Subject: Steered drive wheel for automated trucks

Hello,

We build drive units and sell them from a catalogue to small makers of automated pallet trucks, stackers and tuggers. They keep asking for one unit to bolt on and plug in. Please design a steered drive wheel with its own spring suspension and a back plate. We expect to build 300 a year.

The truck's castors carry most of the load. Our wheel should press on the floor with 4 to 7 kN over at least 35 mm of unevenness, and survive 10,000 N when a truck settles on it. It must pull 700 N continuously and 3,200 N for a few seconds, stand 3,200 N sideways at the floor, and reach 5.5 km/h. It steers at least 100° each way at 70°/s, with 400 N·m continuously and 700 N·m briefly, because trucks do steer against dock plates. If power fails, it must hold 2,500 N at the floor by itself.

The truck supplies 48 V for motors of 2,250 W rated output in all, and 24 V for controls. Motor controllers and the stop circuit stay in the truck. Its signal plugs are M12 to IEC 61076-2.

The unit bolts to a flat upright face with eight M12 bolts, in rows 260 and 625 mm above the floor with the wheel fully down, at 30 and 64 mm either side of the centre. The bay is 400 mm deep from that face, 410 mm wide and 760 mm high, moving parts included but not the harness plugs. Keep 25 mm clear of the floor and stay under 125 kg. The warehouses are dry but dusty. Oil and wheel must be changeable with the unit in the truck.

Our milling machines have three axes, and we have no press tools or pressure-casting dies.

Regards

## Design

## What the floor and the truck ask

Three cases set the structure: 10,000 N up through the wheel, 3,200 N along it and 3,200 N across it, the last two at floor level. Drive and steering must share 2,250 W, so I give traction 1,500 W and steering 750 W.

The gearbox hangs beside the wheel. Its body, with the bead on the casting's parting line, reaches 86.2 mm below the axle. With 25 mm of clearance the wheel must be at least 223 mm across. I take 230 × 70 mm.

## Four layout choices

| Question | Taken | Rejected |
|---|---|---|
| Where the traction motor goes | upright on the steering axis, fixed to the carrier | lying beside the wheel: motor and brake are 285 mm long, so behind a 30 mm gearbox they sweep 350 mm from the axis, and their leads twist |
| How the wheel follows the floor | vertical slide on two rods | a 300 mm swing arm: 40 mm of travel tilts the steering axis 7.6° and puts the tyre on its edge |
| How 3,000 rpm becomes 150 | helical pair, then bevel pair | one bevel pair: a 10-tooth pinion needs a 200-tooth crown, 700 mm across at module 3.5 |
| How the leg is turned | pinion on an open ring gear | toothed belt: 700 N·m at 140 mm radius is a 5 kN pull, with a tensioner to fit into 34 mm of height |

## From an upright motor to a wheel under it

The wheel stands on the steering axis, so the bevel pinion must stand beside it. The helical pair (17/87 teeth, module 1.25) bridges that 70 mm. The bevel pair is 10/39 of module 3.5. Together they give 19.96:1.

- Rated: 1,500 W / 314 rad/s = 4.8 N·m; × 19.96 × 0.93 = 89 N·m at the wheel, or 774 N at the floor.
- Peak: about 20 N·m for seconds gives 370 N·m; / 0.115 m = 3,217 N.
- Speed: 150 rpm × π × 0.23 m = 6.5 km/h.
- Holding: a 16 N·m spring-applied brake on the motor shaft gives 16 × 19.96 / 0.115 = 2,777 N.

Three-axis mills cut straight bevel teeth, not spiral ones. They will be louder, and I estimate 1,640 MPa on their flanks at peak torque, which needs a test.

Because the motor stays on the carrier, steering rolls the wheel: 90° of steering turns it 4.5°, or 9 mm at the floor. The truck's controller has to allow for this.

## Turning the leg

A sealed four-point slewing bearing, 115 × 240 × 28, joins carrier and leg. The side load tips it with 3,200 N × 292 mm = 934 N·m.

The servo drives a 40:1 planetary reducer and a 25-tooth pinion on the 140-tooth ring: 224:1 in all.

- Speed: 3,000 rpm / 224 = 80°/s.
- Rated: 2.39 N·m × 224 × 0.84 = 450 N·m.
- Peak: a 32 A limit holds the reducer at 151 of its 160 N·m, which gives 800 N·m at the ring, as losses take a smaller share at high load.
- Pinion load: 151 N·m / 25 mm = 6.0 kN on the teeth, 6.4 kN with the separating force. The reducer's shaft runs in taper rollers for 8 kN.

A 28-tooth gear drives an absolute encoder from the same ring, so the angle is known at switch-on. Two inductive switches guard the ends.

Both gears could draw fingers into the ring's teeth. A guard of 2 mm steel therefore wraps each of them, with a floor below and two tongues over the ring. It stands 2 mm off the ring and 3 mm off the turning casting. The widest gap, 6 mm, opens only where the switches' recess passes under a tongue, about 30 mm from the teeth.

## Two rods carry the overhang

The wheel stands 148 mm in front of the rods. PTFE-lined bushes guide each rod at two places 387 mm apart.

- 10,000 N × 148 / 387 / 2 = 1.9 kN on each bush.
- At the stop, 3,200 N at the floor along the back plate adds up to 2.0 kN (3,200 × 148 / 240) in the same direction and 2.5 kN square to it at the worse lower bush: 4.6 kN in all, or 7.7 MPa on 30 × 20 mm, where such bushes carry about 140 MPa in slow sliding.
- The upper bush takes up to 2.8 kN, when the 3,200 N acts square to the back plate. At the collar, 254 mm below, this bends the rod with 710 N·m; / 2,651 mm³ = 268 MPa. Quenched and tempered 42CrMo4 yields at 650 MPa or more, so it carries that once. The collar's corner is drawn sharp: it needs a radius, and the rod a fatigue sum.

The springs sit on the rods, which keep them from buckling. Wire of 7 mm on a 40 mm mean diameter with 24 working coils gives 15.4 N/mm. Fitted 130 mm short of their free length they push 2.0 kN each, and 2.6 kN after 40 mm of travel. That puts 8 × 2,620 × 40 / (π × 7³) = 778 MPa in the wire; silicon-chromium steel carries about 0.56 × 1,700 = 950 MPa at rest. For fatigue, curvature makes it 1.25 × 778 = 973 MPa, to be checked against the chart for shot-peened wire. With roughly 1 kN of moving weight the wheel presses with 5.0 to 6.2 kN.

Small buffers cushion the last 3 mm. Then steel shoulders on the rods meet the spring seats, so an overload bypasses both buffers and coils.

## Leads that never flex

All leads end at eight sockets on a plate on the carrier. The truck's harness, clipped to the top beam, loops down to them and takes up the travel. Signal sockets are M12 to IEC 61076-2. They differ in coding or number of poles, so no plug fits a socket of another kind.

## Pieces at 300 a year

| Pieces | Material | Process, and what it asks |
|---|---|---|
| Back plate, carrier, socket plate, bearing retainer | S355 | laser cut; the carrier is milled, and its rod sleeves are bored after welding |
| Top beam, guide blocks | S355 | milled; plain prisms |
| Guards over the steering meshes | S355 | laser cut from 2 mm sheet; the wall is rolled and welded to the floor |
| Guide rods, wheel shaft | 42CrMo4 | turned and ground; rods chromed |
| Ring gear | 42CrMo4 | turned, hobbed, teeth induction hardened |
| Motor shaft, steering pinion, traction gears | 16MnCr5 | turned, hobbed or milled, case hardened; the hob needs room to run out |
| Feedback gear | C45 | turned, hobbed |
| Gearbox housing and cover | cast iron | sand cast; the housing has 1.5° of draft from a parting plane through the bevel pinion |
| Wheel centre; tyre | cast iron; PU rubber | cast and turned; tyre press-cured into three grooves |
| End shields | aluminium A356 | sand cast, turned |
| Motor shell | aluminium 6063-T6 | extruded; one section throughout |
| Springs; buffers | spring steel; TPU | coiled; turned |
| Spring seats, spacers, washers | C45 | turned |

Bought: stator and rotor packs, brake, servo, reducer, bearings, bushes, seals, encoders, switches and sockets.

## Building it, and opening it again

1. The bevel pinion is built with its bearings and helical gear, and lowered into the housing as one set.
2. Wheel shaft, crown gear and cover follow from the sides, then ring gear and slewing bearing on top.
3. The carrier, with rods and steering drive, is bolted to the slewing bearing. The finished motor is lowered in and bolted from above. Steering pinion and feedback gear follow from below; their guards slide on from the side and take two M4 screws each.
4. Two M10 threaded rods, screwed into the guide rods' ends, pull the top beam 130 mm down on the springs with nuts and wide washers. They come out once the guide blocks and back plate are on.

In the truck, five nuts release the wheel. Filler, level and drain plugs are in the gearbox's flanks.

## Check against the brief

| Target | Verdict |
|---|---|
| 10,000 N on the wheel; 3,200 N sideways | rods and bushes hold by calculation, but for the rods' fatigue; sleeve welds, slewing bearing and housing to be tested |
| 4 to 7 kN on the floor | 5.0 to 6.2 kN without friction; the bushes can take 0.4 kN or more off the lower end (0.1 × 4 × 0.96 kN) and add 0.5 kN to the upper, which makes 4.6 to 6.7 kN. A pull at the floor presses on the bushes too: 3,200 N add up to 0.1 × 3,200 × (600 + 213) / 387 = 0.7 kN to the upper end, and the 2.4 kN that the tyre grips at the lower end take 0.6 kN off. That makes 4.0 to 7.4 kN: missed at the upper end while a peak pull lasts, and at the lower end too, as 105 to 115 kg less about 20 kg of frame is 0.8 to 0.9 kN of moving weight, not 1, which takes 0.1 to 0.2 kN off the wheel's load in the rows below too. The rollers named below must cure both, to be tested |
| 35 mm of unevenness | met: 40 mm |
| 700 N continuous | 774 N by the motor's rating, but not shown for heat: the shell has no fan, so its temperature at 1,500 W has to be worked out and measured |
| 3,200 N peak | the drive gives 3,217 N by calculation, with almost no margin, so it isn't shown until the motor's maker confirms the 20 N·m; with the springs at their longest the tyre needs a friction coefficient of 0.64, or 3,200 / 3,900 = 0.82 when bush friction takes off 0.4 kN for the wheel's load and 0.7 kN for the pull. Polyurethane on dry concrete gives about 0.6, so 0.6 × 4.0 = 2.4 kN: missed there. The wheel must press with at least 3,200 / 0.6 = 5.3 kN and still stay under 7 kN. With 1.1 kN of bush friction counted against the lower end and 1.2 kN against the upper, springs and weight would have to give over 6.4 kN and under 5.8 kN at once, which no spring does. So rollers in place of the bushes, with springs and weight set to at least 5.4 kN, or a tyre with more grip, have to be worked out and grip proven by test before release |
| 5.5 km/h | met: 6.5 km/h |
| 100° each way, 70°/s | met: 120°, 80°/s |
| 400 and 700 N·m steering | met: 450 and 800 N·m |
| Hold 2,500 N unpowered | the brake gives 2,777 N, and the tyre needs a coefficient of 0.50 at 5.0 kN, or 2,500 / 4,600 = 0.54 when bush friction takes 0.4 kN off, against about 0.6. If the truck rises on its castors while it holds, as when it is unloaded on a ramp, the 2,500 N press on the bushes too and take off another 0.1 × 2,500 × (640 + 253) / 387 = 0.6 kN. Then the tyre needs 2,500 / 4,000 = 0.62: missed there, and the truck could roll into someone. The rollers or the tyre with more grip must cure this too, and the same grip test must show it |
| 48 V, 2,250 W; plugs; M12 pattern | met: 1,500 + 750 W; brake, switches and steering encoder on 24 V; bolt rows at 260 and 625 mm, 30 and 64 mm off centre |
| Bay 400 × 410 × 760 mm | met: 363 × 371 × 690 mm, with the rods at their highest |
| 25 mm floor clearance | met on a new tyre: 28.8 mm; missed once 3.8 mm of tread has worn off, so the service sheet has the wheel changed before it is down to 223 mm across; how much earlier depends on the tyre's squash under load, to be measured before release |
| 125 kg | estimated at 105 to 115 kg; to be weighed |
| Dust | gearbox, slewing bearing and lower bushes are sealed or wiped; the upper bushes still need a wiper or cap, which the model lacks; the steering teeth are open and need regreasing. They can also draw in fingers, so a guard on the carrier closes each mesh; grease goes on the ring's free teeth beside the guards, and steering carries it in |
| Service in the truck | met for oil and wheel: steering turns the plugs to the front, where the wheel needs 96 mm to clear its studs and has 164 mm |

There is no damper, so the truck may bounce on rough floors. An overload ends steel on steel after only 3 mm of cushioning. Both stay open: bounce and shock have to be worked out before release, and a damper or longer buffers added if they are too much.

The model has neither the rollers nor the tyre with more grip that the full 3,200 N pull and the 2,500 N hold need.

design.py (build123d, millimetres) builds the pieces and their assembly, and ends with product, the parts list, where each made piece names the folder of its shop programs. Its other words: bodies: what moves as one, the first standing still; joins: how the copies of a body hold; joints: a tree, each at 0 in the pose drawn; stops: copies that meet at the end of a range; couples: gears, screws, belts and cables; springs: their two ends; cables: drawn only; order: each copy with the way it comes from, and how far; show: about six seconds of the product at work; stands: false if it is held, hung or bolted down; mounted: what a wall, door or bench holds; bends: pressed aside as the other moves; part_of: the larger machine; carries: the load of its use; yearly: how many are made in a year; spec: the ratings, loads, sizes and flows of such a product; drives: what moves each axis; unit: two parts of one bought reducer or screw; tolerances: datums, sizes and fits that matter, by piece. Part 1 of 4:

FILE: design.py
"""AGV drive wheel with spring suspension and back plate.

The origin is on the floor under the steering axis; the back plate stands on the +x side.
Turned pieces are listed as half sections: corners (diameter, z), with a third number where the corner is chamfered.
"""
import math

from build123d import *


# ---- Axes
WHEEL_D, WHEEL_W = 230, 70
AXLE_Z = WHEEL_D / 2
STEER_POSE = -4
STEER_RANGE = 120  # each way
TRAVEL = 40  # suspension

# ---- Fits and threads
SLIP, PRESS = 0.03, 0.04  # off the shaft for a spigot that centres; on the shaft for a press fit
RUN = 0.08  # off the rods; 0.05 is left once they are chromed
SPIGOT = 0.1  # off the spigot of a shield or cover
SEAT = 0.012  # on a shaft under a bearing
LEAD = 0.5  # lead-in chamfer
EDGE_BREAK = 0.4  # on the cut edges of the plates
PITCH = {3: 0.5, 4: 0.7, 5: 0.8, 6: 1, 8: 1.25, 10: 1.5, 12: 1.75}
CLEAR = {3: 3.4, 4: 4.5, 5: 5.5, 6: 6.6, 8: 9, 10: 11, 12: 13.5}
CAP_HEAD = {3: 5.5, 4: 7, 5: 8.5, 6: 10, 8: 13}
COUNTERBORE = {6: 11, 8: 14, 10: 20}
SUNK_HEAD = 2.24  # ISO 10642 head over thread diameter
DOWEL_D, DOWEL_L = 6, 16
DOWEL_HOLE = 10  # depth in the blind piece
DOWEL_SLOT = (8, DOWEL_D + SLIP)  # length, width: one dowel locates; the other only clocks, in a slot that points at the first
KEYS = {18: (6, 6, 3.5, 2.8), 25: (8, 7, 4, 3.3), 40: (12, 8, 5, 3.3)}  # DIN 6885 by shaft: width, height, depth in shaft, in hub

# ---- Frame
PLATE_X, PLATE_T, PLATE_W, PLATE_Z, PLATE_H = 182, 10, 328, 233, 417
ROD_X, ROD_Y = 148, 120
BEAM_FRONT, BEAM_BACK = -22, PLATE_X - ROD_X  # from the rods
BEAM_L, BEAM_H, BEAM_Z, BEAM_R, BEAM_EDGE = 320, 50, 600, 10, 1
BLOCK_W, BLOCK_H, BLOCK_Z, BLOCK_R = 64, 50, 236, 8
BEAM_CLIP_HOLES = [(BEAM_FRONT, y, BEAM_H / 2) for y in (-85, -55, 55, 85)]  # M8, for the clips of the vehicle's harness
BEAM_SCREWS = [(BEAM_BACK, y, BEAM_H / 2) for y in (-146, -94, 94, 146)]  # M10
BEAM_MOUNTS = [(BEAM_BACK, y, BEAM_H / 2) for y in (-64, -30, 30, 64)]  # M12 to the vehicle
BLOCK_SCREWS = [(BEAM_BACK, y, BLOCK_H / 2 + z) for y in (-21, 21) for z in (-13, 13)]  # M10
BLOCK_SINK = 6  # their button heads lie in wide counterbores, so that each block settles on its rod before it is tightened
PLATE_MOUNTS = [(y, 27, PLATE_T) for _, y, _ in BEAM_MOUNTS]  # M12 through bolts to the vehicle
CLIP_TAP, FRAME_TAP, MOUNT_TAP = 12, 19, 20  # thread depths


def on_plate(beam_spots=(), block_spots=()):
    """Holes of the top beam and of both guide blocks, on the back face of the back plate."""
    return [(y, BEAM_Z + z - PLATE_Z, PLATE_T) for _, y, z in beam_spots] + [(side * ROD_Y + y, BLOCK_Z + z - PLATE_Z, PLATE_T) for side in (-1, 1) for _, y, z in block_spots]


def circle(d, count, start=0, z=0, centre=(0, 0)):
    """Points evenly spaced on a circle of diameter d."""
    turns = [math.radians(start + 360 * k / count) for k in range(count)]
    return [(centre[0] + d / 2 * math.cos(a), centre[1] + d / 2 * math.sin(a), z) for a in turns]


def polar(r, angle, z=0):
    return circle(2 * r, 1, angle, z)[0]


def ring(outside, bore, length, edge=LEAD):
    """The section of a plain ring."""
    return [(bore, 0, edge), (outside, 0, edge), (outside, length, edge), (bore, length, edge)]


def stepped(steps, foot):
    """The section of a shaft from its steps, with a lead-in on every outside corner."""
    points, low = [(0, 0)], 0
    for k, (d, top) in enumerate(steps):
        before, after = steps[k - 1][0] if k else 0, steps[k + 1][0] if k + 1 < len(steps) else 0
        points += [(d, low, LEAD) if d > before + 1 else (d, low), (d, top - foot, LEAD) if d > after + 1 else (d, top - foot)]
        low = top - foot
    return points + [(0, low)]


# ---- Suspension
CARRIER_Z, CARRIER_T, CARRIER_R, CARRIER_BACK = 297, 25, 150, 179
CARRIER_TOP = CARRIER_Z + CARRIER_T
ROD_D, ROD_Z, ROD_L = 30, 179, 471
ROD_NECK, ROD_STOP_D = 20, 24  # the upper journal, and the shoulder that ends the travel
ROD_COLLAR_D, ROD_COLLAR_T, ROD_TAP = 35, 5, 20  # the collar takes the stop's load; M10 in the top end draws the beam down on the springs
LOCK_Z, LOCK_L = 310, 45  # the side bolt, M8, whose tip bears on the rod
SLEEVE_D, SLEEVE_H = 50, 25
SLEEVE_SEAT, WELD_GAP = 40, 0.6  # a fillet weld on top and a groove weld below; bored and tapped after welding
WELD_BEVEL = 7  # the groove in the carrier's underside; its weld is ground flush and carries the rebound buffer
COLLAR_SINK_D, COLLAR_SINK = ROD_COLLAR_D + 1, ROD_COLLAR_T + 1
UPPER_BUSH, LOWER_BUSH = (ROD_NECK, 23, 20), (ROD_D, 34, 20)  # ISO 3547, lined with PTFE: bore, outside, length
WIPER_D, WIPER_CASE, WIPER_H = 38, 4, 7  # sunk in the block's underside
ROD_ROOM = 1  # on the diameter, where a rod passes without bearing
SPRING_SEAT_D, SPRING_SEAT_T, SEAT_NOSE_D, SEAT_NOSE_L, SEAT_SPIGOT_D, SEAT_SPIGOT_L = 44, 3, 31, 5, 28, 8
REBOUND_D, REBOUND_T = 48, CARRIER_Z - BLOCK_Z - BLOCK_H
BUMP_D, BUMP_T, BUMP_SQUEEZE = 29, 20, 3  # it cushions the last of the travel; then steel meets steel
SPRING_D, SPRING_WIRE, SPRING_COILS = 47, 7, 24  # oil-tempered silicon-chromium wire, shot-peened
SPRING_Z = CARRIER_TOP + SLEEVE_H
SPRING_L = BEAM_Z - SPRING_SEAT_T - SPRING_Z
SPRING_FREE = 380  # 2.0 kN each as it stands
COLLAR_Z, STOP_Z = SPRING_Z - COLLAR_SINK, BEAM_Z - SPRING_SEAT_T - SEAT_NOSE_L - TRAVEL
BUMP_Z = STOP_Z + BUMP_SQUEEZE - BUMP_T
ROD_STEPS = [(ROD_D - RUN, CARRIER_Z), (ROD_D + PRESS, COLLAR_Z), (ROD_COLLAR_D, COLLAR_Z + ROD_COLLAR_T), (ROD_D, BUMP_Z), (ROD_STOP_D, STOP_Z), (ROD_NECK - RUN, ROD_Z + ROD_L)]  # diameter, top
ROD = [(0, 0), (ROD_D - RUN, 0, 1.5), *stepped(ROD_STEPS, ROD_Z)[2:-2], (ROD_NECK - RUN, ROD_L, 1.5), (0, ROD_L)]
SLEEVE = [(ROD_D, -CARRIER_T), (SLEEVE_SEAT - WELD_GAP, -CARRIER_T, LEAD), (SLEEVE_SEAT - WELD_GAP, 0), (SLEEVE_D, 0), (SLEEVE_D, SLEEVE_H, LEAD), (COLLAR_SINK_D, SLEEVE_H),
          (COLLAR_SINK_D, SLEEVE_H - COLLAR_SINK), (ROD_D, SLEEVE_H - COLLAR_SINK, LEAD)]
SPRING_SEAT = [(ROD_NECK + ROD_ROOM, -SPRING_SEAT_T - SEAT_NOSE_L, 0.2), (SEAT_NOSE_D, -SPRING_SEAT_T - SEAT_NOSE_L, LEAD), (SEAT_NOSE_D, -SPRING_SEAT_T), (SPRING_SEAT_D, -SPRING_SEAT_T, LEAD),
               (SPRING_SEAT_D, 0, LEAD), (SEAT_SPIGOT_D + PRESS, 0), (SEAT_SPIGOT_D + PRESS, SEAT_SPIGOT_L, LEAD), (ROD_NECK + ROD_ROOM, SEAT_SPIGOT_L, LEAD)]
REBOUND_BUFFER = ring(REBOUND_D, ROD_D - 0.8, REBOUND_T, 1)
BUMP_BUFFER = ring(BUMP_D, ROD_STOP_D - 0.6, BUMP_T)

# ---- Steering
STEER_MODULE, RING_TEETH, PINION_TEETH, FEEDBACK_TEETH = 2, 140, 25, 28
STEER_BACKLASH = 0.08  # off each gear
RING_Z, RING_T = 263, 22
RING_D, PINION_D, FEEDBACK_D = (STEER_MODULE * (teeth + 2) for teeth in (RING_TEETH, PINION_TEETH, FEEDBACK_TEETH))
DRIVE_ANGLE, DRIVE_R = 226, STEER_MODULE * (RING_TEETH + PINION_TEETH) / 2
FEEDBACK_ANGLE, FEEDBACK_R = 131, STEER_MODULE * (RING_TEETH + FEEDBACK_TEETH) / 2
DRIVE_AT, FEEDBACK_AT = polar(DRIVE_R, DRIVE_ANGLE)[:2], polar(FEEDBACK_R, FEEDBACK_ANGLE)[:2]
DRIVE_LUG_R, FEEDBACK_LUG_R, LUG_BLEND, CARRIER_CORNER = 46, 36, 12, 5
DRIVE_POCKET_D, DRIVE_SEAT = 100, 14  # the reducer stands this far above the carrier's underside
SLEW_BORE, SLEW_D, SLEW_H, SLEW_RACE = 115, 240, 28, 178
SLEW_SEAT = 15  # above the ring gear's underside
SLEW_RECESS = RING_Z + SLEW_SEAT + SLEW_H - CARRIER_Z
SLEW_RELIEF_D, SLEW_RELIEF = 190, SLEW_RECESS + 1.5  # the carrier clears the inner ring
SLEW_OUTER_SCREWS = circle(217, 6, 30)  # M8
SLEW_INNER_SCREWS = circle(139, 8, 22.5)  # M8; their thread lock also seals the two that end over the oil room
SLEW_SINK = 9
RING_SEAT_D, RING_GROOVE_D, RING_GROOVE_Z = 166, 244, SLEW_SEAT - 1  # the ring gear clears the outer ring
RING_BORE, RING_SCREW_Z = 40, 6
RING_WELL, RING_WELL_DEEP = (84, 58), 14  # round the seal, for the motor's pilot: outside and inside
RING_POCKET_D, RING_POCKET = 42, 10  # room for the helical gear's hub
SWITCH_R, SWITCH_ANGLES, SWITCH_GAP, SWITCH_L = 129, (75, 105), 1, 50  # inductive limit switches M8x1
SWITCH_SINK_D, SWITCH_SINK = 10, 13
CAM_R, CAM_W, CAM_DEEP, CAM_SPARE = 126, 16, 4, 6  # the recess whose round ends trip them, 3 degrees past the range
CAM_ANGLES = (SWITCH_ANGLES[1] + STEER_RANGE + CAM_SPARE, SWITCH_ANGLES[0] - STEER_RANGE - CAM_SPARE + 360)
VENT_AT, VENT_D = polar(92, 120), 3  # lets the room inside the slewing bearing breathe
RING_BLANK = [(0, 0), (RING_D, 0, LEAD), (RING_D, RING_T, LEAD), (0, RING_T)]
REDUCER_Z = CARRIER_Z + DRIVE_SEAT
REDUCER_D, REDUCER_FLANGE_D, REDUCER_FLANGE_H, REDUCER_BARREL_TOP, REDUCER_H = 82, 84, 15, 78, 121
REDUCER_PILOT, REDUCER_SHAFT, REDUCER_PCD = 60, 25, 70  # 80 size planetary output face, with the heavy shaft for an overhung pinion
REDUCER_PILOT_L = 5  # ends above the heads of the reducer's screws
REDUCER_STAGES, REDUCER_RING = (8, 5), 62  # ratios of its two stages, pitch diameter of its ring
REDUCER_LEVELS, REDUCER_JOURNAL, REDUCER_HUB = ((54, 62, 76), (26, 36, 52)), 30, (36, 82, 115)  # each stage's carrier, planets and top; the input's clamp hub
REDUCER_CONE, REDUCER_PLUG = (94, 102), (-19, 107.5, 14)  # the adapter goes from round to square; its plug: place, height, diameter
REDUCER_TAP, SERVO_TAP = 12, 12
CLAMP_SCREW = (5, -17, REDUCER_PLUG[1])  # M5, behind the plug
REDUCER_SIDE_SCREWS = [(angle, z) for z in (21, 72) for angle in range(-4, 356, 90)]
DRIVE_SCREWS = circle(REDUCER_PCD, 4, DRIVE_ANGLE, 0, DRIVE_AT)  # M6
KEY_HOLE_AT, KEY_HOLE_D = polar(DRIVE_R - REDUCER_PCD / 2, sum(CAM_ANGLES) / 2), 6.5  # steered under the inner one, it lets a hexagon key through the ring gear
DRIVE_SINK = 7
SERVO_Z = REDUCER_Z + REDUCER_H
SERVO_FLANGE_W, SERVO_CORNER_D, SERVO_FLANGE_T = 86, 112, 8
SERVO_W, SERVO_FLAT, SERVO_RIBS_TOP, SERVO_BODY_TOP, SERVO_CAP_D, SERVO_H = 84, 52, 84, 99, 72, 134
SERVO_PILOT, SERVO_PCD, SERVO_SHAFT, SERVO_SHAFT_L = 70, 90, 19, 35  # 80 size servo face
SERVO_OUTLETS = [(SERVO_CAP_D / 2, 117), (SERVO_W / 2, 65)]  # feedback and power: distance from the axis, height
SERVO_OUTLET_D, SERVO_OUTLET_L, SERVO_CORE_D, SERVO_GROOVES = 28, 20, 78, (8, 12.5, 17, 21.5)
SERVO_STATOR, SERVO_ROTOR_D = (72, 41, 16, 78), 40  # outside, bore, from, to
SERVO_CAP_SCREWS, SERVO_PORT = circle(88, 4, -30, SERVO_BODY_TOP), (SERVO_FLANGE_W / 2, 17, 3)  # M3; a small hole in the flange
PINION_Z, PINION_W, PINION_H, PINION_HUB = 264, 24, 37, 40
END_WASHER_D, END_WASHER_T, PINION_SINK = 32, 5, 6
PINION_KEY = (22, 28)  # middle above the pinion's underside, length
STEERING_PINION = [(END_WASHER_D + 1, 0, LEAD), (PINION_D, 0, LEAD), (PINION_D, PINION_W, LEAD), (PINION_HUB, PINION_W), (PINION_HUB, PINION_H, LEAD),
                   (REDUCER_SHAFT, PINION_H, LEAD), (REDUCER_SHAFT, PINION_SINK, LEAD), (END_WASHER_D + 1, PINION_SINK)]
FEEDBACK_Z, FEEDBACK_W = 265, 19
FEEDBACK_H, FEEDBACK_HUB, FEEDBACK_SET_Z = 30, 28, 25
ANGLE_SHAFT, ANGLE_PILOT, ANGLE_BODY_D, ANGLE_H = 10, 30, 40, 46  # absolute encoder
ANGLE_FLAT, ANGLE_FLAT_L = 4, 5  # the flat's closed ends keep the set screw, and with it the gear, on the shaft
ANGLE_FLANGE_D, ANGLE_FLANGE_T, ANGLE_PCD = 62, 4, 52
ANGLE_SCREWS = circle(ANGLE_PCD, 3, FEEDBACK_ANGLE + 60, CARRIER_T, FEEDBACK_AT)  # M4
SMALL_TAP = 10  # depth of the M4 threads in the carrier
GUARDS = [(DRIVE_AT, DRIVE_ANGLE, DRIVE_LUG_R), (FEEDBACK_AT, FEEDBACK_ANGLE, FEEDBACK_LUG_R)]  # sheet steel round the carrier's lugs keeps fingers out of both meshes
GUARD_T, GUARD_ROOM, GUARD_RIM = 2, 2, 12  # sheet; gap to what turns; height of the rim on the lug
GUARD_FLOOR, GUARD_LEDGE = RING_Z - GUARD_ROOM - CARRIER_Z, RING_Z + RING_T + GUARD_ROOM - CARRIER_Z  # below and above the ring gear, from the carrier's underside
GUARD_TURNS, GUARD_SCREW_Z = (-45, 45), 7  # M4
FEEDBACK_GEAR = [(ANGLE_SHAFT, 0, LEAD), (FEEDBACK_D, 0, LEAD), (FEEDBACK_D, FEEDBACK_W, LEAD), (FEEDBACK_HUB, FEEDBACK_W), (FEEDBACK_HUB, FEEDBACK_H, LEAD), (ANGLE_SHAFT, FEEDBACK_H, LEAD)]


def sunk_washer(outside, thick, screw):
    """The section of a shaft end washer for a countersunk screw."""
    head = SUNK_HEAD * screw
    return [(CLEAR[screw], 0, 0.2), (outside, 0, LEAD), (outside, thick, LEAD), (head, thick), (CLEAR[screw], thick - (head - CLEAR[screw]) / 2)]


END_WASHER = sunk_washer(END_WASHER_D, END_WASHER_T, 6)

# ---- Traction motor
MOTOR_RECESS_D, MOTOR_RECESS, MOTOR_PILOT = 170, 6, 80
MOTOR_Z = CARRIER_TOP - MOTOR_RECESS
LIP_D, LIP_TOP = 178, 12
SHELL_Z, SHELL_L = MOTOR_Z + LIP_TOP, 186
SHELL_ROOT_R, SHELL_RIB_R, SHELL_LOBE_R = 76, 82, 85
LOBE_ANGLE, LOBE_GROOVES, RIB_COUNT, RIB_PITCH, RIB_ANGLE = 34, (-8.5, 0, 8.5), 8, 6.2, 3.6  # degrees
PAD_Y, PAD_W = 80, 56  # flat for the terminal block
STATOR_D, STATOR_BORE, STATOR_L, STATOR_SEAT, STATOR_SLOTS, WINDING_H = 135, 80, 100, 37, 36, 25
SHRINK = 0.2  # the shell is shrunk on the stator; 0.06 of this is left at 110 C
SHELL_BORE, SHELL_STEP_D, SHELL_RAW_BORE = STATOR_D - SHRINK, 133, 131
STATOR_Z = SHELL_Z + STATOR_SEAT
AIR_GAP, ROTOR_BORE = 0.35, 30
TIE_BOLTS, MOTOR_BOLTS = (circle(154, 4, start) for start in (39, 51))  # M6 from above: into the lower shield, and on into the carrier
TIE_BOLT_L, MOTOR_BOLT_L, TIE_BOLT_HOLE, TIE_BOLT_SEAT, SPIGOT_L = 210, 220, 7, 14, 5
TERMINAL_Z, TERMINAL_W, TERMINAL_H, TERMINAL_T, STUD_PITCH, STUD_L = 140, 50, 44, 14, 16, 18  # on the shell
TERMINAL_SCREWS = [(x, PAD_Y, TERMINAL_Z - 15) for x in (-18, 18)]  # M5
TERMINAL_TAP, LEAD_HOLE_D, LEAD_HOLE_Z, GLAND_Z = 9, 20, 150, 173
LOWER_BEARING, UPPER_BEARING = (30, 62, 16), (20, 47, 14)  # 6206 and 6204: bore, outside, width
LOWER_BEARING_Z, LOWER_SHIELD_BORE = 294, 54
BOSS_L = 44  # the pilot enters the carrier before the pinion reaches the seal
BORE_CLIP = (65, 2.15, 2)  # DIN 472 for 62: groove diameter, groove width, thickness
SHIELD_Z = SHELL_Z + SHELL_L
SHIELD_D, SHIELD_H, SHIELD_LUG_D, SHIELD_LUG_H, SHIELD_LUG_W = 156, 27, 172, 21, 46
SHIELD_ROOM_D, SHIELD_FLOOR, SHIELD_BORE, WAVE_H = 123, 6, 36, 2.2
UPPER_BEARING_Z = SHIELD_Z + SHIELD_FLOOR
LOWER_SHIELD = [(LOWER_BEARING[1], -BOSS_L, LEAD), (MOTOR_PILOT - SLIP, -BOSS_L, 1), (MOTOR_PILOT - SLIP, 0), (MOTOR_RECESS_D - 2, 0, LEAD), (MOTOR_RECESS_D - 2, MOTOR_RECESS + 0.5),
                (LIP_D, MOTOR_RECESS + 0.5), (LIP_D, LIP_TOP, LEAD), (SHELL_STEP_D - SPIGOT, LIP_TOP), (SHELL_STEP_D - SPIGOT, LIP_TOP + SPIGOT_L, 1), (LOWER_SHIELD_BORE, LIP_TOP + SPIGOT_L, LEAD),
                (LOWER_SHIELD_BORE, LOWER_BEARING_Z + LOWER_BEARING[2] - MOTOR_Z), (LOWER_BEARING[1], LOWER_BEARING_Z + LOWER_BEARING[2] - MOTOR_Z)]
UPPER_SHIELD = [(SHIELD_ROOM_D, -SPIGOT_L, LEAD), (SHELL_BORE - SPIGOT, -SPIGOT_L, 1), (SHELL_BORE - SPIGOT, 0), (SHIELD_LUG_D, 0), (SHIELD_LUG_D, SHIELD_LUG_H, 1), (SHIELD_D, SHIELD_LUG_H),
                (SHIELD_D, SHIELD_H, 3), (SHIELD_BORE, SHIELD_H, LEAD), (SHIELD_BORE, SHIELD_FLOOR + UPPER_BEARING[2] + WAVE_H), (UPPER_BEARING[1], SHIELD_FLOOR + UPPER_BEARING[2] + WAVE_H),
                (UPPER_BEARING[1], SHIELD_FLOOR, LEAD), (SHIELD_ROOM_D, SHIELD_FLOOR)]
SHELL_ROOM = [(0, 0), (SHELL_STEP_D + 2 * LEAD, 0), (SHELL_STEP_D, LEAD), (SHELL_STEP_D, STATOR_SEAT), (SHELL_BORE, STATOR_SEAT), (SHELL_BORE, SHELL_L - LEAD), (SHELL_BORE + 2 * LEAD, SHELL_L), (0, SHELL_L)]
ENCODER_D, ENCODER_BORE, ENCODER_H, READER_W, READER_L = 48, 25, 10, 35, 22  # magnetic ring and its reader
ENCODER_Z, READER_Y = UPPER_BEARING_Z - 12, ENCODER_D / 2 + 0.5
READER_SCREWS = [(x, READER_Y + 13, SHIELD_FLOOR) for x in (-12, 12)]  # M4
READER_TAP, BRAKE_TAP = 9, 15
BRAKE_Z = SHIELD_Z + SHIELD_H
BRAKE_D, BRAKE_FLANGE_T, BRAKE_BAND_TOP, BRAKE_RIM_D, BRAKE_RIM_TOP, BRAKE_CAP_D, BRAKE_H = 144, 6.5, 32, 152, 45, 138, 60
BRAKE_BOSSES = (6, 18, 39)  # count, first angle, height
BRAKE_SCREWS = circle(124, 3, 90)  # M6
BRAKE_SCREW_SEAT, BRAKE_BORE, BRAKE_HUB_Z, BRAKE_HUB_L = 52, 18, 7, 20
BRAKE_DISC_T, BRAKE_ARMATURE_T, BRAKE_GAP = 9, 7, 0.3
BRAKE_SPRINGS, BRAKE_SPRING_L = circle(56, 6), 20
BRAKE_OUTLET = 198  # angle at which the cable leaves
BRAKE_BODY_D, BRAKE_ROOM, BRAKE_DISC_D, BRAKE_HUB_D, BRAKE_SLEEVE_D, BRAKE_COIL = 140, 40, 108, 34, 10, (108, 70, 38)  # the coil: outside, bore, top; the yoke behind it is as thick as the armature
BRAKE_ARMATURE_Z = BRAKE_FLANGE_T + BRAKE_DISC_T
BRAKE_MAGNET_Z = BRAKE_ARMATURE_Z + BRAKE_ARMATURE_T + BRAKE_GAP
BRAKE_TERMINAL, BRAKE_TERMINAL_SIZE = (102, 0, CARRIER_T), (12, 22, 10)
FOOT_T, TERMINAL_SEAT = 4.5, 9  # under the screws of the small electric parts and of the terminal block
SHAFT_CLIP, BEARING_CLIP = (17, 1.3, 1.2), (28.6, 1.6, 1.5)  # DIN 471 for 18 and for 30: groove diameter, groove width, thickness

# ---- Gearbox; its pieces have their origin on the axle, under the steering axis
OFFSET = 70  # from the steering axis to the bevel pinion; the casting parts here
HELICAL_MODULE, MOTOR_TEETH, HELICAL_TEETH = 1.25, 17, 87
HELICAL_BACKLASH = 0.1  # off each gear; the centres may close by 0.25 across the slewing bearing
HELIX = math.degrees(math.acos(HELICAL_MODULE * (MOTOR_TEETH + HELICAL_TEETH) / 2 / OFFSET))
MOTOR_PINION_D, HELICAL_D = (HELICAL_MODULE * (teeth / math.cos(math.radians(HELIX)) + 2) for teeth in (MOTOR_TEETH, HELICAL_TEETH))
HELICAL_Z, HELICAL_W, MOTOR_PINION_W = 242, 15, 17  # the pinion is cut on the motor shaft
TOP_SEAL, WHEEL_SEAL = (30, 47, 7), (50, 72, 8)  # shaft, bore, width
MOTOR_NECK_D, MOTOR_NECK_L = 19.5, 13  # lets the hob run out
SEAL_LAND_D, SEAL_RAMP = TOP_SEAL[0] - 0.1, 4  # the bearing passes over the land; the ramp opens the seal's lips
SHAFT_Z, NECK_TOP = HELICAL_Z, MOTOR_PINION_W + MOTOR_NECK_L
SHAFT_STEPS = [(SEAL_LAND_D, LOWER_BEARING_Z - 5), (LOWER_BEARING[0] + SEAT, LOWER_BEARING_Z + LOWER_BEARING[2]), (36, STATOR_Z), (ROTOR_BORE + PRESS, STATOR_Z + STATOR_L), (28, ENCODER_Z),
               (ENCODER_BORE - SLIP, UPPER_BEARING_Z), (UPPER_BEARING[0] + SEAT, BRAKE_Z + BRAKE_HUB_Z), (BRAKE_BORE - SLIP / 2, BRAKE_Z + BRAKE_HUB_Z + BRAKE_HUB_L + 4)]  # diameter, top
BRAKE_KEY = (BRAKE_Z + BRAKE_HUB_Z + BRAKE_HUB_L / 2 - SHAFT_Z, 14)  # middle, length
SHAFT_CLIP_Z, BEARING_CLIP_Z = BRAKE_Z + BRAKE_HUB_Z + BRAKE_HUB_L - SHAFT_Z, LOWER_BEARING_Z - BEARING_CLIP[1] - SHAFT_Z
SHAFT_TAP, AXLE_TAP = 15, 21  # end screws M6 and M10
CENTRE_D = 5  # 60 degree centre for hobbing and grinding
MOTOR_SHAFT = [(0, CENTRE_D / 2 / math.tan(math.radians(30))), (CENTRE_D, 0), (MOTOR_PINION_D, 0, LEAD), (MOTOR_PINION_D, NECK_TOP), (SEAL_LAND_D, NECK_TOP + SEAL_RAMP), *stepped(SHAFT_STEPS, SHAFT_Z)[2:]]
# Taper roller bearings: bore, outside, width in all, of cone, of cup, corner, roller, rollers, race angle, roller lean, apex, apex to roller
PINION_BEARING = (25, 52, 16.25, 15, 13, 1, 6.3, 16, 13.86, 11.92, -82.9, 93.2)
WHEEL_BEARING = (40, 80, 19.75, 18, 16, 1.5, 9.4, 17, 13.86, 11.99, -131, 144.4)
BOX_R, BOX_IN, BOX_OUT, BOX_EDGE, DRAFT = 85, 39, 108, 5, 1.5
BOX_TOP = RING_Z - AXLE_Z
TUB_SKIRT_Z, TUB_SLOPE, TUB_TIP_R, TUB_TIP_W, TUB_TIP_Z = 107, 15, 138, 152, (115, 120)
TUB_CLEAR_R, TUB_BULGE_R = WHEEL_D / 2 + 4, 29
NOSE_X, NOSE_R, NOSE_RIBS = -1, 46, 6
LUG_X, LUG_Y, LUG_Z = (42, 84), (-80, -30), (-76, -49)
DRAIN_AT, DRAIN_TAP = (OFFSET, LUG_Y[0], -66), 11
LEVEL_AT = (60, BOX_R, 135)  # M10x1; the oil stands at its lower edge, where the helical pair dips in 3.5
FILLER_AT, FILLER_D, FILLER_TAP = (29, 84, 138.5), 12, 14  # M12x1.5 beside it, above the oil
SIGHT_AT, SIGHT_D = (BOX_OUT, -58, 82), 14  # M14x1.5; with the oil drained, it takes a borescope to the bevel teeth
BREATHER_ANGLE, BREATHER_Z, BREATHER_TAP, BREATHER_HOLE = 116, 141, 10, 4  # M8x1 in the flank, into the air room
SEAM_W, SEAM_H = 4, 1.2  # the bead on the parting line
ROOM_R, ROOM_X, ROOM_TOP, BOSS_W, BOSS_Z, ROOM_EDGE = 75, (48, 82), 117, 80, 71, 5  # oil room
GEAR_ROOM_D, GEAR_ROOM_Z, MOTOR_ROOM_D = 122, 125, 34
AIR_ROOM, AIR_ROOM_Z = (96, 44), 136  # a ring-shaped room for warm oil and air; its inner wall keeps the pinion's spray off the breather
RETAINER_Z = GEAR_ROOM_Z + 0.5  # the cups stand proud of the floor, so that the retainer clamps them
RETAINER_D, RETAINER_T, CUP_SHOULDER_D = 84, 5, 48.5
RETAINER_PCD = 68
RETAINER_SCREWS = circle(RETAINER_PCD, 4, 45)  # M6
OIL_HOLES, OIL_HOLE_D = [(OFFSET, y, GEAR_ROOM_Z) for y in (-52, 52)], 12
TUB_SCREWS = [(x, side * y, 0) for x, y in ((-52, 50), (-8, 72), (46, 70), (92, 70)) for side in (-1, 1)]  # M8
TUB_DOWELS = [(15, -74, 0), (15, 74, 0)]
TUB_CORD, TUB_GROOVE, TUB_LAND = 2, (2.5, 1.55), 3  # the O-ring under the ring gear; its groove's width and depth; its middle from the rooms
TUB_TAP, RETAINER_TAP, COVER_TAP = 17, 13, 12
COVER_D, COVER_T, COVER_H, COVER_PCD = 162, 6, 24, 151
COVER_BORE, COVER_SPIGOT, COVER_SCREWS = 139, 8, circle(COVER_PCD, 8, 22.5)  # M6
COVER_JACKS = circle(COVER_PCD, 2, 90)  # M6; two of the cover's screws push it off here
O_RING, O_GROOVE = (134, 3), (134.2, 4)  # bore and cord; groove diameter and width
BEVEL_MODULE, BEVEL_TEETH, CROWN_TEETH, BEVEL_PRESSURE = 3.5, 10, 39, 25
BEVEL_ADDENDUM, BEVEL_SHIFT, BEVEL_FLANK, BEVEL_BACKLASH = 0.9, 0.3, 1.05, 0.15  # in modules; backlash in mm
BEVEL_TOE, BEVEL_HEEL = 44, 68  # from the cones' apex
BEVEL_NECK_D, BEVEL_COLLAR_D, BEVEL_COLLAR = 27, 32, (72, 74)
PINION_SHIM, COVER_SHIM = (35, 25, 1), (80, 63, 0.5)  # DIN 988: outside, bore, thickness
LOWER_CUP_Z = BEVEL_COLLAR[1] + PINION_SHIM[2] + PINION_BEARING[2]  # the cups' backs
UPPER_CUP_Z = RETAINER_Z - PINION_BEARING[4]
HELICAL_HUB_D, HELICAL_HUB = 38, (UPPER_CUP_Z + PINION_BEARING[2] + AXLE_Z - HELICAL_Z, 24)
BEVEL_TOP = HELICAL_Z - AXLE_Z + HELICAL_HUB[1] - 1
BEVEL_KEY = (BEVEL_TOP - 11, 20)  # middle, length
HELICAL_RECESS_D, HELICAL_RECESS = 104, 10  # the rim hangs round the retainer, down into the oil
BEVEL_TURN = 180 / BEVEL_TEETH
HELICAL_HOLES, HELICAL_HOLE_D = circle(RETAINER_PCD, 4, 45 - BEVEL_TURN, HELICAL_W), 15  # for the retainer's screws and for a puller: the pinion set comes out as one
HELICAL_GEAR = [(PINION_BEARING[0], HELICAL_HUB[0], LEAD), (HELICAL_RECESS_D, HELICAL_HUB[0]), (HELICAL_RECESS_D, 0), (HELICAL_D, 0, LEAD), (HELICAL_D, HELICAL_W, LEAD),
                (HELICAL_HUB_D, HELICAL_W), (HELICAL_HUB_D, HELICAL_HUB[1], LEAD), (PINION_BEARING[0], HELICAL_HUB[1], LEAD)]
CUP_SPACER_L = UPPER_CUP_Z - LOWER_CUP_Z
CONE_STAND = PINION_BEARING[2] - PINION_BEARING[3]
CUP_SPACER = ring(PINION_BEARING[1] - 0.2, 44, CUP_SPACER_L)
CONE_SPACER = ring(33, PINION_BEARING[0] + 0.2, CUP_SPACER_L + 2 * CONE_STAND)
INNER_CUP_X = 12  # back of the wheel side cup
CROWN_HUB_D, CROWN_HUB, CROWN_WEB, CROWN_BACK = 56, 30, 15, 28  # from the apex
CROWN_PULLER = circle(72, 2, 90, CROWN_BACK)  # M8, kept soft
OUTER_CUP_X = OFFSET + CROWN_HUB + WHEEL_BEARING[2]
CROWN_SPACER = ring(52, WHEEL_BEARING[0] + 0.2, OFFSET - CROWN_HUB - INNER_CUP_X - WHEEL_BEARING[2])
AXLE_WASHER_T, AXLE_WASHER_X = 7, OFFSET + CROWN_HUB + WHEEL_BEARING[3]  # its M10 screw is drawn to 25 N m
AXLE_WASHER = sunk_washer(50, AXLE_WASHER_T, 10)
AXLE_KEY = (OFFSET, 50)  # middle, length
COVER_HOLLOW = [(94, -COVER_SPIGOT - 4), (124, -COVER_SPIGOT - 4), (120, 8, 3), (98, 12, 3)]  # as cast
COVER_SEAT = OUTER_CUP_X + COVER_SHIM[2] - BOX_OUT
COVER = [(WHEEL_BEARING[1], -COVER_SPIGOT, LEAD), (COVER_BORE - SPIGOT, -COVER_SPIGOT, LEAD), (COVER_BORE - SPIGOT, 0), (COVER_D, 0, LEAD), (COVER_D, COVER_T, 1), (138, COVER_T), (134, COVER_T + 6),
         (120, COVER_H - 6), (98, COVER_H - 1.5), (74, COVER_H), (0, COVER_H), (0, COVER_H - 5.5), (COVER_SHIM[1], COVER_H - 5.5), (COVER_SHIM[1], COVER_SEAT), (WHEEL_BEARING[1], COVER_SEAT)]
PINION_CONE = math.atan(BEVEL_TEETH / CROWN_TEETH)
CONE_DISTANCE = BEVEL_MODULE * math.hypot(BEVEL_TEETH, CROWN_TEETH) / 2
PINION_TIP_CONE = PINION_CONE + math.atan((BEVEL_ADDENDUM + BEVEL_SHIFT) * BEVEL_MODULE / CONE_DISTANCE)
CROWN_TIP_CONE = math.pi / 2 - PINION_CONE + math.atan((BEVEL_ADDENDUM - BEVEL_SHIFT) * BEVEL_MODULE / CONE_DISTANCE)
BEVEL_PINION = [(0, BEVEL_TOE), (2 * BEVEL_TOE * math.tan(PINION_TIP_CONE), BEVEL_TOE), (2 * BEVEL_HEEL * math.tan(PINION_TIP_CONE), BEVEL_HEEL), (BEVEL_COLLAR_D, BEVEL_COLLAR[0] - 1),
                (BEVEL_COLLAR_D, BEVEL_COLLAR[1]), (PINION_BEARING[0] + SEAT, BEVEL_COLLAR[1]), (PINION_BEARING[0] + SEAT, BEVEL_TOP, LEAD), (0, BEVEL_TOP)]
CROWN_GEAR = [(WHEEL_BEARING[0], -CROWN_HUB, LEAD), (CROWN_HUB_D, -CROWN_HUB, LEAD), (CROWN_HUB_D, BEVEL_TOE / math.tan(CROWN_TIP_CONE)), (2 * BEVEL_TOE, BEVEL_TOE / math.tan(CROWN_TIP_CONE)),
              (2 * BEVEL_HEEL, BEVEL_HEEL / math.tan(CROWN_TIP_CONE)), (2 * BEVEL_HEEL, CROWN_BACK, 1), (CROWN_HUB_D, CROWN_BACK), (CROWN_HUB_D, CROWN_HUB, LEAD), (WHEEL_BEARING[0], CROWN_HUB, LEAD)]

# ---- Wheel; its pieces have their z along the axle
RIM_D, DISH_D, DISH_X, STUD_PCD, STUD_COUNT, WHEEL_STUD_L = 188, 156, -31, 80, 5, 55
HUB_X, HUB_D, HUB_FOOT_D = -44, 108, 140
RIM_BORE, DISC_X, WHEEL_PILOT, FLANGE_D, FLANGE_X = 168, -19, 50, 104, -5
WHEEL_STUDS = circle(STUD_PCD, STUD_COUNT, 180)  # M12
WHEEL_SHAFT = stepped([(WHEEL_PILOT - SLIP, DISC_X), (FLANGE_D, FLANGE_X), (WHEEL_SEAL[0], INNER_CUP_X + WHEEL_BEARING[2] - WHEEL_BEARING[3]), (WHEEL_BEARING[0] + SEAT, AXLE_WASHER_X - 1)], DISH_X)
WHEEL_CENTRE = [(WHEEL_PILOT, HUB_X, 1), (HUB_D, HUB_X), (HUB_FOOT_D, DISH_X), (DISH_D - 8, DISH_X), (DISH_D, -WHEEL_W / 2), (RIM_D, -WHEEL_W / 2), (RIM_D, WHEEL_W / 2), (RIM_BORE + 2, WHEEL_W / 2, 1), (RIM_BORE - 2, DISC_X, 6), (WHEEL_PILOT, DISC_X, 1)]
RIM_GROOVES, RIM_GROOVE_W, RIM_GROOVE_D = (-22, 0, 22), 8, RIM_D - 4  # they key the tyre
TYRE_SIDE, TYRE_EDGE = 1.5, 3  # millable polyurethane rubber (AU), 93 Shore A, press-cured on the blasted and primed rim; the sides lean in, the tread's edges are broken
TYRE = [(RIM_D, -WHEEL_W / 2), (WHEEL_D, TYRE_SIDE - WHEEL_W / 2, TYRE_EDGE), (WHEEL_D, WHEEL_W / 2 - TYRE_SIDE, TYRE_EDGE), (RIM_D, WHEEL_W / 2),
        *[(d, z + side * RIM_GROOVE_W / 2) for z in RIM_GROOVES[::-1] for d, side in ((RIM_D, 1), (RIM_GROOVE_D, 1), (RIM_GROOVE_D, -1), (RIM_D, -1))]]

# ---- Sockets to the vehicle, on a plate at the carrier's far edge; x from the steering axis, y up from the carrier's underside
SOCKET_PLATE_W, SOCKET_PLATE_H, SOCKET_PLATE_T, SOCKET_PLATE_R, SOCKET_KNEE = 172, 142, 4, 5, 36
SOCKET_SCREWS, SOCKET_TAP = [(x, CARRIER_R, CARRIER_T / 2) for x in (14, 72)], 15  # M8
SOCKET_COLUMN, SOCKET_ROWS = 64, (59, 95, 123)
SOCKET_NECK, SOCKET_FLANGE, SOCKET_TAIL, SOCKET_PITCH, SOCKET_ROOM = 10, 3, 12, 1.5, 0.6
SOCKET_NUTS = {32: (36, 5), 25: (30, 5), 16: (19, 3)}  # by thread: across flats, height
SOCKETS = {  # places, thread, poles, angle of the coding key; M12 to IEC 61076-2, and no plug fits a socket of another kind
    "Traction": ([(0, 115)], 32, 3, 90), "Servo": ([(-SOCKET_COLUMN, SOCKET_ROWS[0])], 25, 4, 45), "Brake": ([(SOCKET_COLUMN, SOCKET_ROWS[0])], 16, 4, 135),
    "Switch": ([(polar(SWITCH_R, angle)[0], 78) for angle in SWITCH_ANGLES], 16, 4, 45), "Servo encoder": ([(-SOCKET_COLUMN, SOCKET_ROWS[1])], 16, 12, 45),
    "Steering encoder": ([(-SOCKET_COLUMN, SOCKET_ROWS[2])], 16, 5, 180), "Motor encoder": ([(SOCKET_COLUMN, SOCKET_ROWS[2])], 16, 8, 20)}
SMALL_SOCKETS = [name for name, (_, thread, _, _) in SOCKETS.items() if thread == min(SOCKET_NUTS)]
CLIP_AT, CLIP_D, CLIP_W, CLIP_T, CLIP_LINER, CLIP_REACH = (-118, 0, CARRIER_T), 15, 12, 0.8, 1.5, 14.5  # a P-clip for the servo's two leads
CLIP_SCREW, CLIP_SCREW_TAP = (CLIP_AT[0] + CLIP_REACH, *CLIP_AT[1:]), 10  # M5

X, Y, Z = Vector(1, 0, 0), Vector(0, 1, 0), Vector(0, 0, 1)
UP = (Align.CENTER, Align.CENTER, Align.MIN)
DOWN = (Align.CENTER, Align.CENTER, Align.MAX)


# ================================================================ Features
def corners(points):
    """A half section with its chamfers worked out: (diameter, z)."""
    out = []
    for k, (d, z, *edge) in enumerate(points):
        here = Vector(d / 2, z)
        for other in (points[k - 1], points[(k + 1) % len(points)]) if edge else ():
            cut = here + (Vector(other[0] / 2, other[1]) - here).normalized() * edge[0]
            out.append((2 * cut.X, cut.Y))
        out += [] if edge else [(d, z)]
    return [p for k, p in enumerate(out) if math.dist(p, out[k - 1]) > 1e-6]


def section(points):
    return Face(Wire.make_polygon([(d / 2, 0, z) for d, z in corners(points)]))


def band(outside, bore, low, high):
    """The sketch of a groove or tube."""
    return section([(bore, low), (outside, low), (outside, high), (bore, high)])


def facing(spots, way):
    return [Plane(spot, z_dir=way).location for spot in spots]


def level(spots, z):
    return [(x, y, z) for x, y, *_ in spots]


def drill(spots, d, depth, way=-Z, lead=0.0):
    with Locations(*facing(spots, way)):
        Cylinder(d / 2, depth, align=UP, mode=Mode.SUBTRACT)
        if lead:
            Cone(d / 2 + lead, d / 2, lead, align=UP, mode=Mode.SUBTRACT)


def tap(spots, d, depth, way=-Z):
    """Blind threads, drilled three pitches deeper."""
    drill(spots, d, depth, way)
    drill(spots, d - PITCH[d], depth + 3 * PITCH[d], way)


def countersink(spots, d, depth, way=-Z):
    drill(spots, CLEAR[d], depth, way, (SUNK_HEAD * d - CLEAR[d]) / 2)


def key_floor(seat, middle):
    """On the +x side of a shaft."""
    return Plane((seat / 2 - KEYS[seat][2], 0, middle), x_dir=Z, z_dir=X).location


def shaft_keyway(seat, middle, length):
    extrude(key_floor(seat, middle) * slot(length, KEYS[seat][0]), amount=seat, mode=Mode.SUBTRACT)


def hub_keyway(bore):
    """On the +x side, right through."""
    width, _, _, deep = KEYS[bore]
    Box(bore / 2 + deep, width, 400, align=(Align.MIN, Align.CENTER, Align.CENTER), mode=Mode.SUBTRACT)


def slot(length, width):
    with BuildSketch() as sketch:
        SlotOverall(length, width)
    return sketch.sketch


def tooth_gaps(module, teeth, backlash, low, high, helix=0.0):
    """What the hob takes between low and high; a tooth stands on +x at z = low."""
    lean = math.cos(math.radians(helix))
    pitch, pressure = module * teeth / lean / 2, math.atan(math.tan(math.radians(20)) / lean)
    base, root, tip = pitch * math.cos(pressure), pitch - 1.25 * module, pitch + module + 0.2

    def flank(r, k, side):
        roll = math.acos(min(base / r, 1))
        half = math.pi / 2 / teeth - backlash / 2 / pitch + math.tan(pressure) - pressure - math.tan(roll) + roll
        return Vector(polar(r, 360 * k / teeth + side * math.degrees(half), low))

    edges, start = [], max(base, root)
    for k in range(teeth):
        for side in (-1, 1):
            edges.append(Edge.make_three_point_arc(*(flank(r, k, side) for r in (start, 0.6 * start + 0.4 * tip, tip))))
            if base > root:
                edges.append(Edge.make_line(flank(root, k, side), flank(base, k, side)))
        edges += [Edge.make_line(flank(tip, k, -1), flank(tip, k, 1)), Edge.make_line(flank(root, k, 1), flank(root, k + 1, -1))]
    gaps = Face(Wire.make_circle(tip + 2, Plane.XY.offset(low)), Wire.combine(edges))
    twist = math.degrees((high - low) * math.tan(math.radians(helix)) / pitch)
    return Solid.extrude_linear_with_rotation(gaps, (0, 0, low), (0, 0, high - low), twist) if helix else Solid.extrude(gaps, (0, 0, high - low))


def bevel_gap(crown):
    """One side of a bevel tooth gap on +x, from above the tip to the middle of its round root, as directions from the apex: the spherical involute, then the root's middle."""
    pressure = math.radians(BEVEL_PRESSURE)
    teeth, cone, tip = (CROWN_TEETH, math.pi / 2 - PINION_CONE, CROWN_TIP_CONE) if crown else (BEVEL_TEETH, PINION_CONE, PINION_TIP_CONE)
    base = math.asin(math.sin(cone) * math.cos(pressure))
    foot = cone - math.atan(BEVEL_FLANK * BEVEL_MODULE / CONE_DISTANCE) if crown else base
    gap = math.pi / 2 + (2 if crown else -2) * BEVEL_SHIFT * math.tan(pressure) + BEVEL_BACKLASH / 2 / BEVEL_MODULE

    def involute(angle):
        return math.acos(min(math.cos(angle) / math.cos(base), 1)) / math.sin(base) - math.acos(min(math.tan(base) / math.tan(angle), 1))

    def way(angle, turn):
        return Vector(math.sin(angle) * math.cos(turn), math.sin(angle) * math.sin(turn), math.cos(angle))

    angles = [foot + (tip + 0.003 - foot) * (k / 6) ** 2 for k in range(6, -1, -1)]
    flank = [way(a, gap / teeth + involute(a) - involute(cone)) for a in angles]
    slope = math.asin(abs((flank[-2] - flank[-1]).normalized().Y))
    middle = math.atan2(flank[-1].X, flank[-1].Z) - flank[-1].Y * (1 - math.sin(slope)) / math.cos(slope)
    return flank + [way(middle, 0)]


def bevel_gap_section(crown, distance):
    """The gap where it crosses the plane that lies this far from the apex, square to the pitch line."""
    cone = math.pi / 2 - PINION_CONE if crown else PINION_CONE
    *left, root = [v * (distance / v.dot(Vector(math.sin(cone), 0, math.cos(cone)))) for v in bevel_gap(crown)]
    right = [Vector(p.X, -p.Y, p.Z) for p in left]
    roof = (left[0] + right[0]) * 0.7 - root * 0.4
    return Wire([Edge.make_spline(left), Edge.make_three_point_arc(left[-1], root, right[-1]), Edge.make_spline(right[::-1]), Edge.make_line(right[0], roof), Edge.make_line(roof, left[0])])


def bevel_gap_solid(crown):
    return Solid.make_loft([bevel_gap_section(crown, d) for d in (BEVEL_TOE - 2, BEVEL_HEEL + 4)], ruled=True)


def turned(points):
    with BuildPart() as piece:
        revolve(section(points), Axis.Z)
    return piece.part


# ================================================================ Frame
def back_plate_outline():
    with BuildSketch() as sketch:
        RectangleRounded(PLATE_W, PLATE_H, 2, align=(Align.CENTER, Align.MIN))
    return sketch.sketch


def make_back_plate():
    with BuildPart() as plate:
        extrude(back_plate_outline(), amount=PLATE_T)
        chamfer(plate.edges().filter_by(Plane.XY), EDGE_BREAK)
        countersink(on_plate(BEAM_SCREWS), 10, PLATE_T)
        drill(on_plate(block_spots=BLOCK_SCREWS), CLEAR[10], PLATE_T)
        drill(on_plate(block_spots=BLOCK_SCREWS), COUNTERBORE[10], BLOCK_SINK, lead=EDGE_BREAK)
        drill(on_plate(BEAM_MOUNTS) + PLATE_MOUNTS, CLEAR[12], PLATE_T, lead=EDGE_BREAK)
        drill(level(on_plate(BEAM_MOUNTS) + PLATE_MOUNTS, 0), CLEAR[12], PLATE_T, Z, EDGE_BREAK)
    return plate.part


def beam_outline(length, radius):
    with BuildSketch() as sketch:
        with Locations((BEAM_FRONT, 0)):
            Rectangle(BEAM_BACK - BEAM_FRONT, length, align=(Align.MIN, Align.CENTER))
        fillet(sketch.vertices().group_by(Axis.X)[0], radius)
    return sketch.sketch


BEAM_RODS = [(0, side * ROD_Y, 0) for side in (-1, 1)]


def make_top_beam():
    with BuildPart() as beam:
        extrude(beam_outline(BEAM_L, BEAM_R), amount=BEAM_H)
        chamfer(beam.edges().filter_by(Plane.XY), BEAM_EDGE)
        drill(BEAM_RODS, ROD_NECK + ROD_ROOM, BEAM_H, Z)
        drill(BEAM_RODS, SEAT_SPIGOT_D, SEAT_SPIGOT_L + 1, Z, LEAD)
        drill(level(BEAM_RODS, BEAM_H), UPPER_BUSH[1], UPPER_BUSH[2], lead=LEAD)
        tap(BEAM_CLIP_HOLES, 8, CLIP_TAP, X)
        tap(BEAM_SCREWS, 10, FRAME_TAP, -X)
        tap(BEAM_MOUNTS, 12, MOUNT_TAP, -X)
    return beam.part


def make_guide_block():
    with BuildPart() as block:
        extrude(beam_outline(BLOCK_W, BLOCK_R), amount=BLOCK_H)
        chamfer(block.edges().filter_by(Plane.XY), BEAM_EDGE)
        drill([(0, 0, 0)], ROD_D + ROD_ROOM, BLOCK_H, Z)
        drill([(0, 0, 0)], WIPER_D, WIPER_H, Z)
        drill([(0, 0, WIPER_H)], LOWER_BUSH[1], LOWER_BUSH[2], Z, LEAD)
        tap(BLOCK_SCREWS, 10, FRAME_TAP, -X)
    return block.part


def make_spring_seat():
    return turned(SPRING_SEAT)


def socket_plate_outline():
    half = SOCKET_PLATE_W / 2
    with BuildSketch() as sketch:
        Polygon((0, 0), (half, 0), (half, SOCKET_PLATE_H), (-half, SOCKET_PLATE_H), (-half, SOCKET_KNEE), (-SOCKET_KNEE, SOCKET_KNEE), align=None)
        fillet(sketch.vertices(), SOCKET_PLATE_R)
    return sketch.sketch


def make_socket_plate():
    with BuildPart() as plate:
        extrude(socket_plate_outline(), amount=SOCKET_PLATE_T)
        drill([(x, z, 0) for x, _, z in SOCKET_SCREWS], CLEAR[8], SOCKET_PLATE_T, Z)
        for spots, thread, _, _ in SOCKETS.values():
            drill(level(spots, 0), thread + SOCKET_ROOM, SOCKET_PLATE_T, Z)
    return plate.part


# ================================================================ Suspension
def make_guide_rod():
    with BuildPart() as rod:
        revolve(section(ROD), Axis.Z)
        tap([(0, 0, ROD_L)], 10, ROD_TAP)
    return rod.part


def make_rod_sleeve():
    with BuildPart() as sleeve:
        revolve(section(SLEEVE), Axis.Z)
        drill([(0, 0, LOCK_Z - CARRIER_TOP)], 8, SLEEVE_D, -Y)
    return sleeve.part


def make_rebound_buffer():
    return turned(REBOUND_BUFFER)


def make_bump_buffer():
    return turned(BUMP_BUFFER)


def make_spring():
    with BuildPart() as spring:
        revolve(band(SPRING_D, SPRING_D - 2 * SPRING_WIRE, 0, SPRING_L), Axis.Z)
    return spring.part


def carrier_outline():
    with BuildSketch() as sketch:
        Circle(CARRIER_R)
        Rectangle(CARRIER_BACK, 2 * CARRIER_R, align=(Align.MIN, Align.CENTER))
        with Locations(DRIVE_AT):
            Circle(DRIVE_LUG_R)
        with Locations(FEEDBACK_AT):
            Circle(FEEDBACK_LUG_R)
        fillet([v for v in sketch.vertices() if v.X < -1 and abs(math.hypot(v.X, v.Y) - CARRIER_R) < 0.01 and abs(v.Y) > 1], LUG_BLEND)
        fillet(sketch.vertices().group_by(Axis.X)[-1], CARRIER_CORNER)
    return sketch.sketch

CARRIER_RODS = [(ROD_X, side * ROD_Y, 0) for side in (-1, 1)]
CARRIER_SWITCHES = [polar(SWITCH_R, angle) for angle in SWITCH_ANGLES]


def make_carrier():
    with BuildPart() as carrier:
        extrude(carrier_outline(), amount=CARRIER_T)
        drill([(*DRIVE_AT, CARRIER_T)], DRIVE_POCKET_D, CARRIER_T - DRIVE_SEAT)
        under, ledge, top = carrier.edges().filter_by(Plane.XY).group_by(Axis.Z)
        chamfer(under + top + ledge.filter_by(lambda edge: edge.radius < DRIVE_POCKET_D / 2 - 1), EDGE_BREAK)
        drill([(0, 0, 0)], SLEW_D, SLEW_RECESS, Z, LEAD)
        drill([(0, 0, 0)], SLEW_RELIEF_D, SLEW_RELIEF, Z)
        drill([(0, 0, CARRIER_T)], MOTOR_RECESS_D, MOTOR_RECESS)
        drill([(0, 0, CARRIER_T - MOTOR_RECESS)], MOTOR_PILOT, CARRIER_T, lead=LEAD)
        drill([(*DRIVE_AT, DRIVE_SEAT)], REDUCER_PILOT, DRIVE_SEAT, lead=LEAD)
        drill([(*FEEDBACK_AT, CARRIER_T)], ANGLE_PILOT, CARRIER_T, lead=LEAD)
        drill(CARRIER_RODS, SLEEVE_SEAT, CARRIER_T, Z, WELD_BEVEL)
        drill(SLEW_OUTER_SCREWS, CLEAR[8], CARRIER_T, Z)
        drill(MOTOR_BOLTS, 6, CARRIER_T, Z)
        drill([VENT_AT], VENT_D, CARRIER_T, Z)
        drill(DRIVE_SCREWS, CLEAR[6], CARRIER_T, Z)
        drill(DRIVE_SCREWS, COUNTERBORE[6], DRIVE_SINK, Z)
        drill(CARRIER_SWITCHES, 8, CARRIER_T, Z)
        drill(CARRIER_SWITCHES, SWITCH_SINK_D, SWITCH_SINK, Z)
        tap([*ANGLE_SCREWS, BRAKE_TERMINAL], 4, SMALL_TAP)
        tap([CLIP_SCREW], 5, CLIP_SCREW_TAP)
        tap(SOCKET_SCREWS, 8, SOCKET_TAP, -Y)
        for (x, y), angle, lug in GUARDS:
            for turn in GUARD_TURNS:
                way = Vector(polar(1, angle + turn))
                tap([way * lug + Vector(x, y, GUARD_SCREW_Z)], 4, SMALL_TAP, -way)
        for side in (-1, 1):
            drill([(ROD_X, side * CARRIER_R, LOCK_Z - CARRIER_Z)], 8, CARRIER_R - ROD_Y, Y * -side)
    return carrier.part


# ================================================================ Steering
def make_ring_gear():
    with BuildPart() as gear:
        revolve(section(RING_BLANK), Axis.Z)
        pilot = SLEW_BORE - SLIP
        revolve(section([(pilot, SLEW_SEAT), (RING_SEAT_D, SLEW_SEAT), (RING_SEAT_D, RING_GROOVE_Z), (RING_GROOVE_D, RING_GROOVE_Z), (RING_GROOVE_D, RING_T),
                         (pilot - 2 * LEAD, RING_T), (pilot, RING_T - LEAD)]), Axis.Z, mode=Mode.SUBTRACT)
        with BuildSketch(Plane.XY.offset(RING_T)):
            with BuildLine():
                track = CenterArc((0, 0), CAM_R, CAM_ANGLES[0], CAM_ANGLES[1] - CAM_ANGLES[0])
            SlotArc(track, CAM_W)
        extrude(amount=-CAM_DEEP, mode=Mode.SUBTRACT)
        revolve(band(*RING_WELL, RING_T - RING_WELL_DEEP, RING_T), Axis.Z, mode=Mode.SUBTRACT)
        drill([(0, 0, RING_T)], TOP_SEAL[1], TOP_SEAL[2], lead=LEAD)
        drill([(0, 0, 0)], RING_BORE, RING_T, Z)
        drill([(OFFSET, 0, 0)], RING_POCKET_D, RING_POCKET, Z)
        drill(SLEW_INNER_SCREWS, 8, RING_T, Z)
        drill(TUB_SCREWS, CLEAR[8], RING_T, Z)
        drill(level(TUB_SCREWS, RING_SCREW_Z), COUNTERBORE[8], RING_T, Z)
        drill(TUB_DOWELS[:1], DOWEL_D, RING_T, Z)
        extrude(Pos(TUB_DOWELS[1]) * Rot(0, 0, 90) * slot(*DOWEL_SLOT), amount=RING_T, mode=Mode.SUBTRACT)
        drill([KEY_HOLE_AT], KEY_HOLE_D, RING_T, Z)
        add(tooth_gaps(STEER_MODULE, RING_TEETH, STEER_BACKLASH, -1, RING_T + 1), mode=Mode.SUBTRACT)
    return gear.part


def make_steering_pinion():
    with BuildPart() as pinion:
        revolve(section(STEERING_PINION), Axis.Z)
        hub_keyway(REDUCER_SHAFT)
        add(tooth_gaps(STEER_MODULE, PINION_TEETH, STEER_BACKLASH, -1, PINION_W + 1), mode=Mode.SUBTRACT)
    return pinion.part
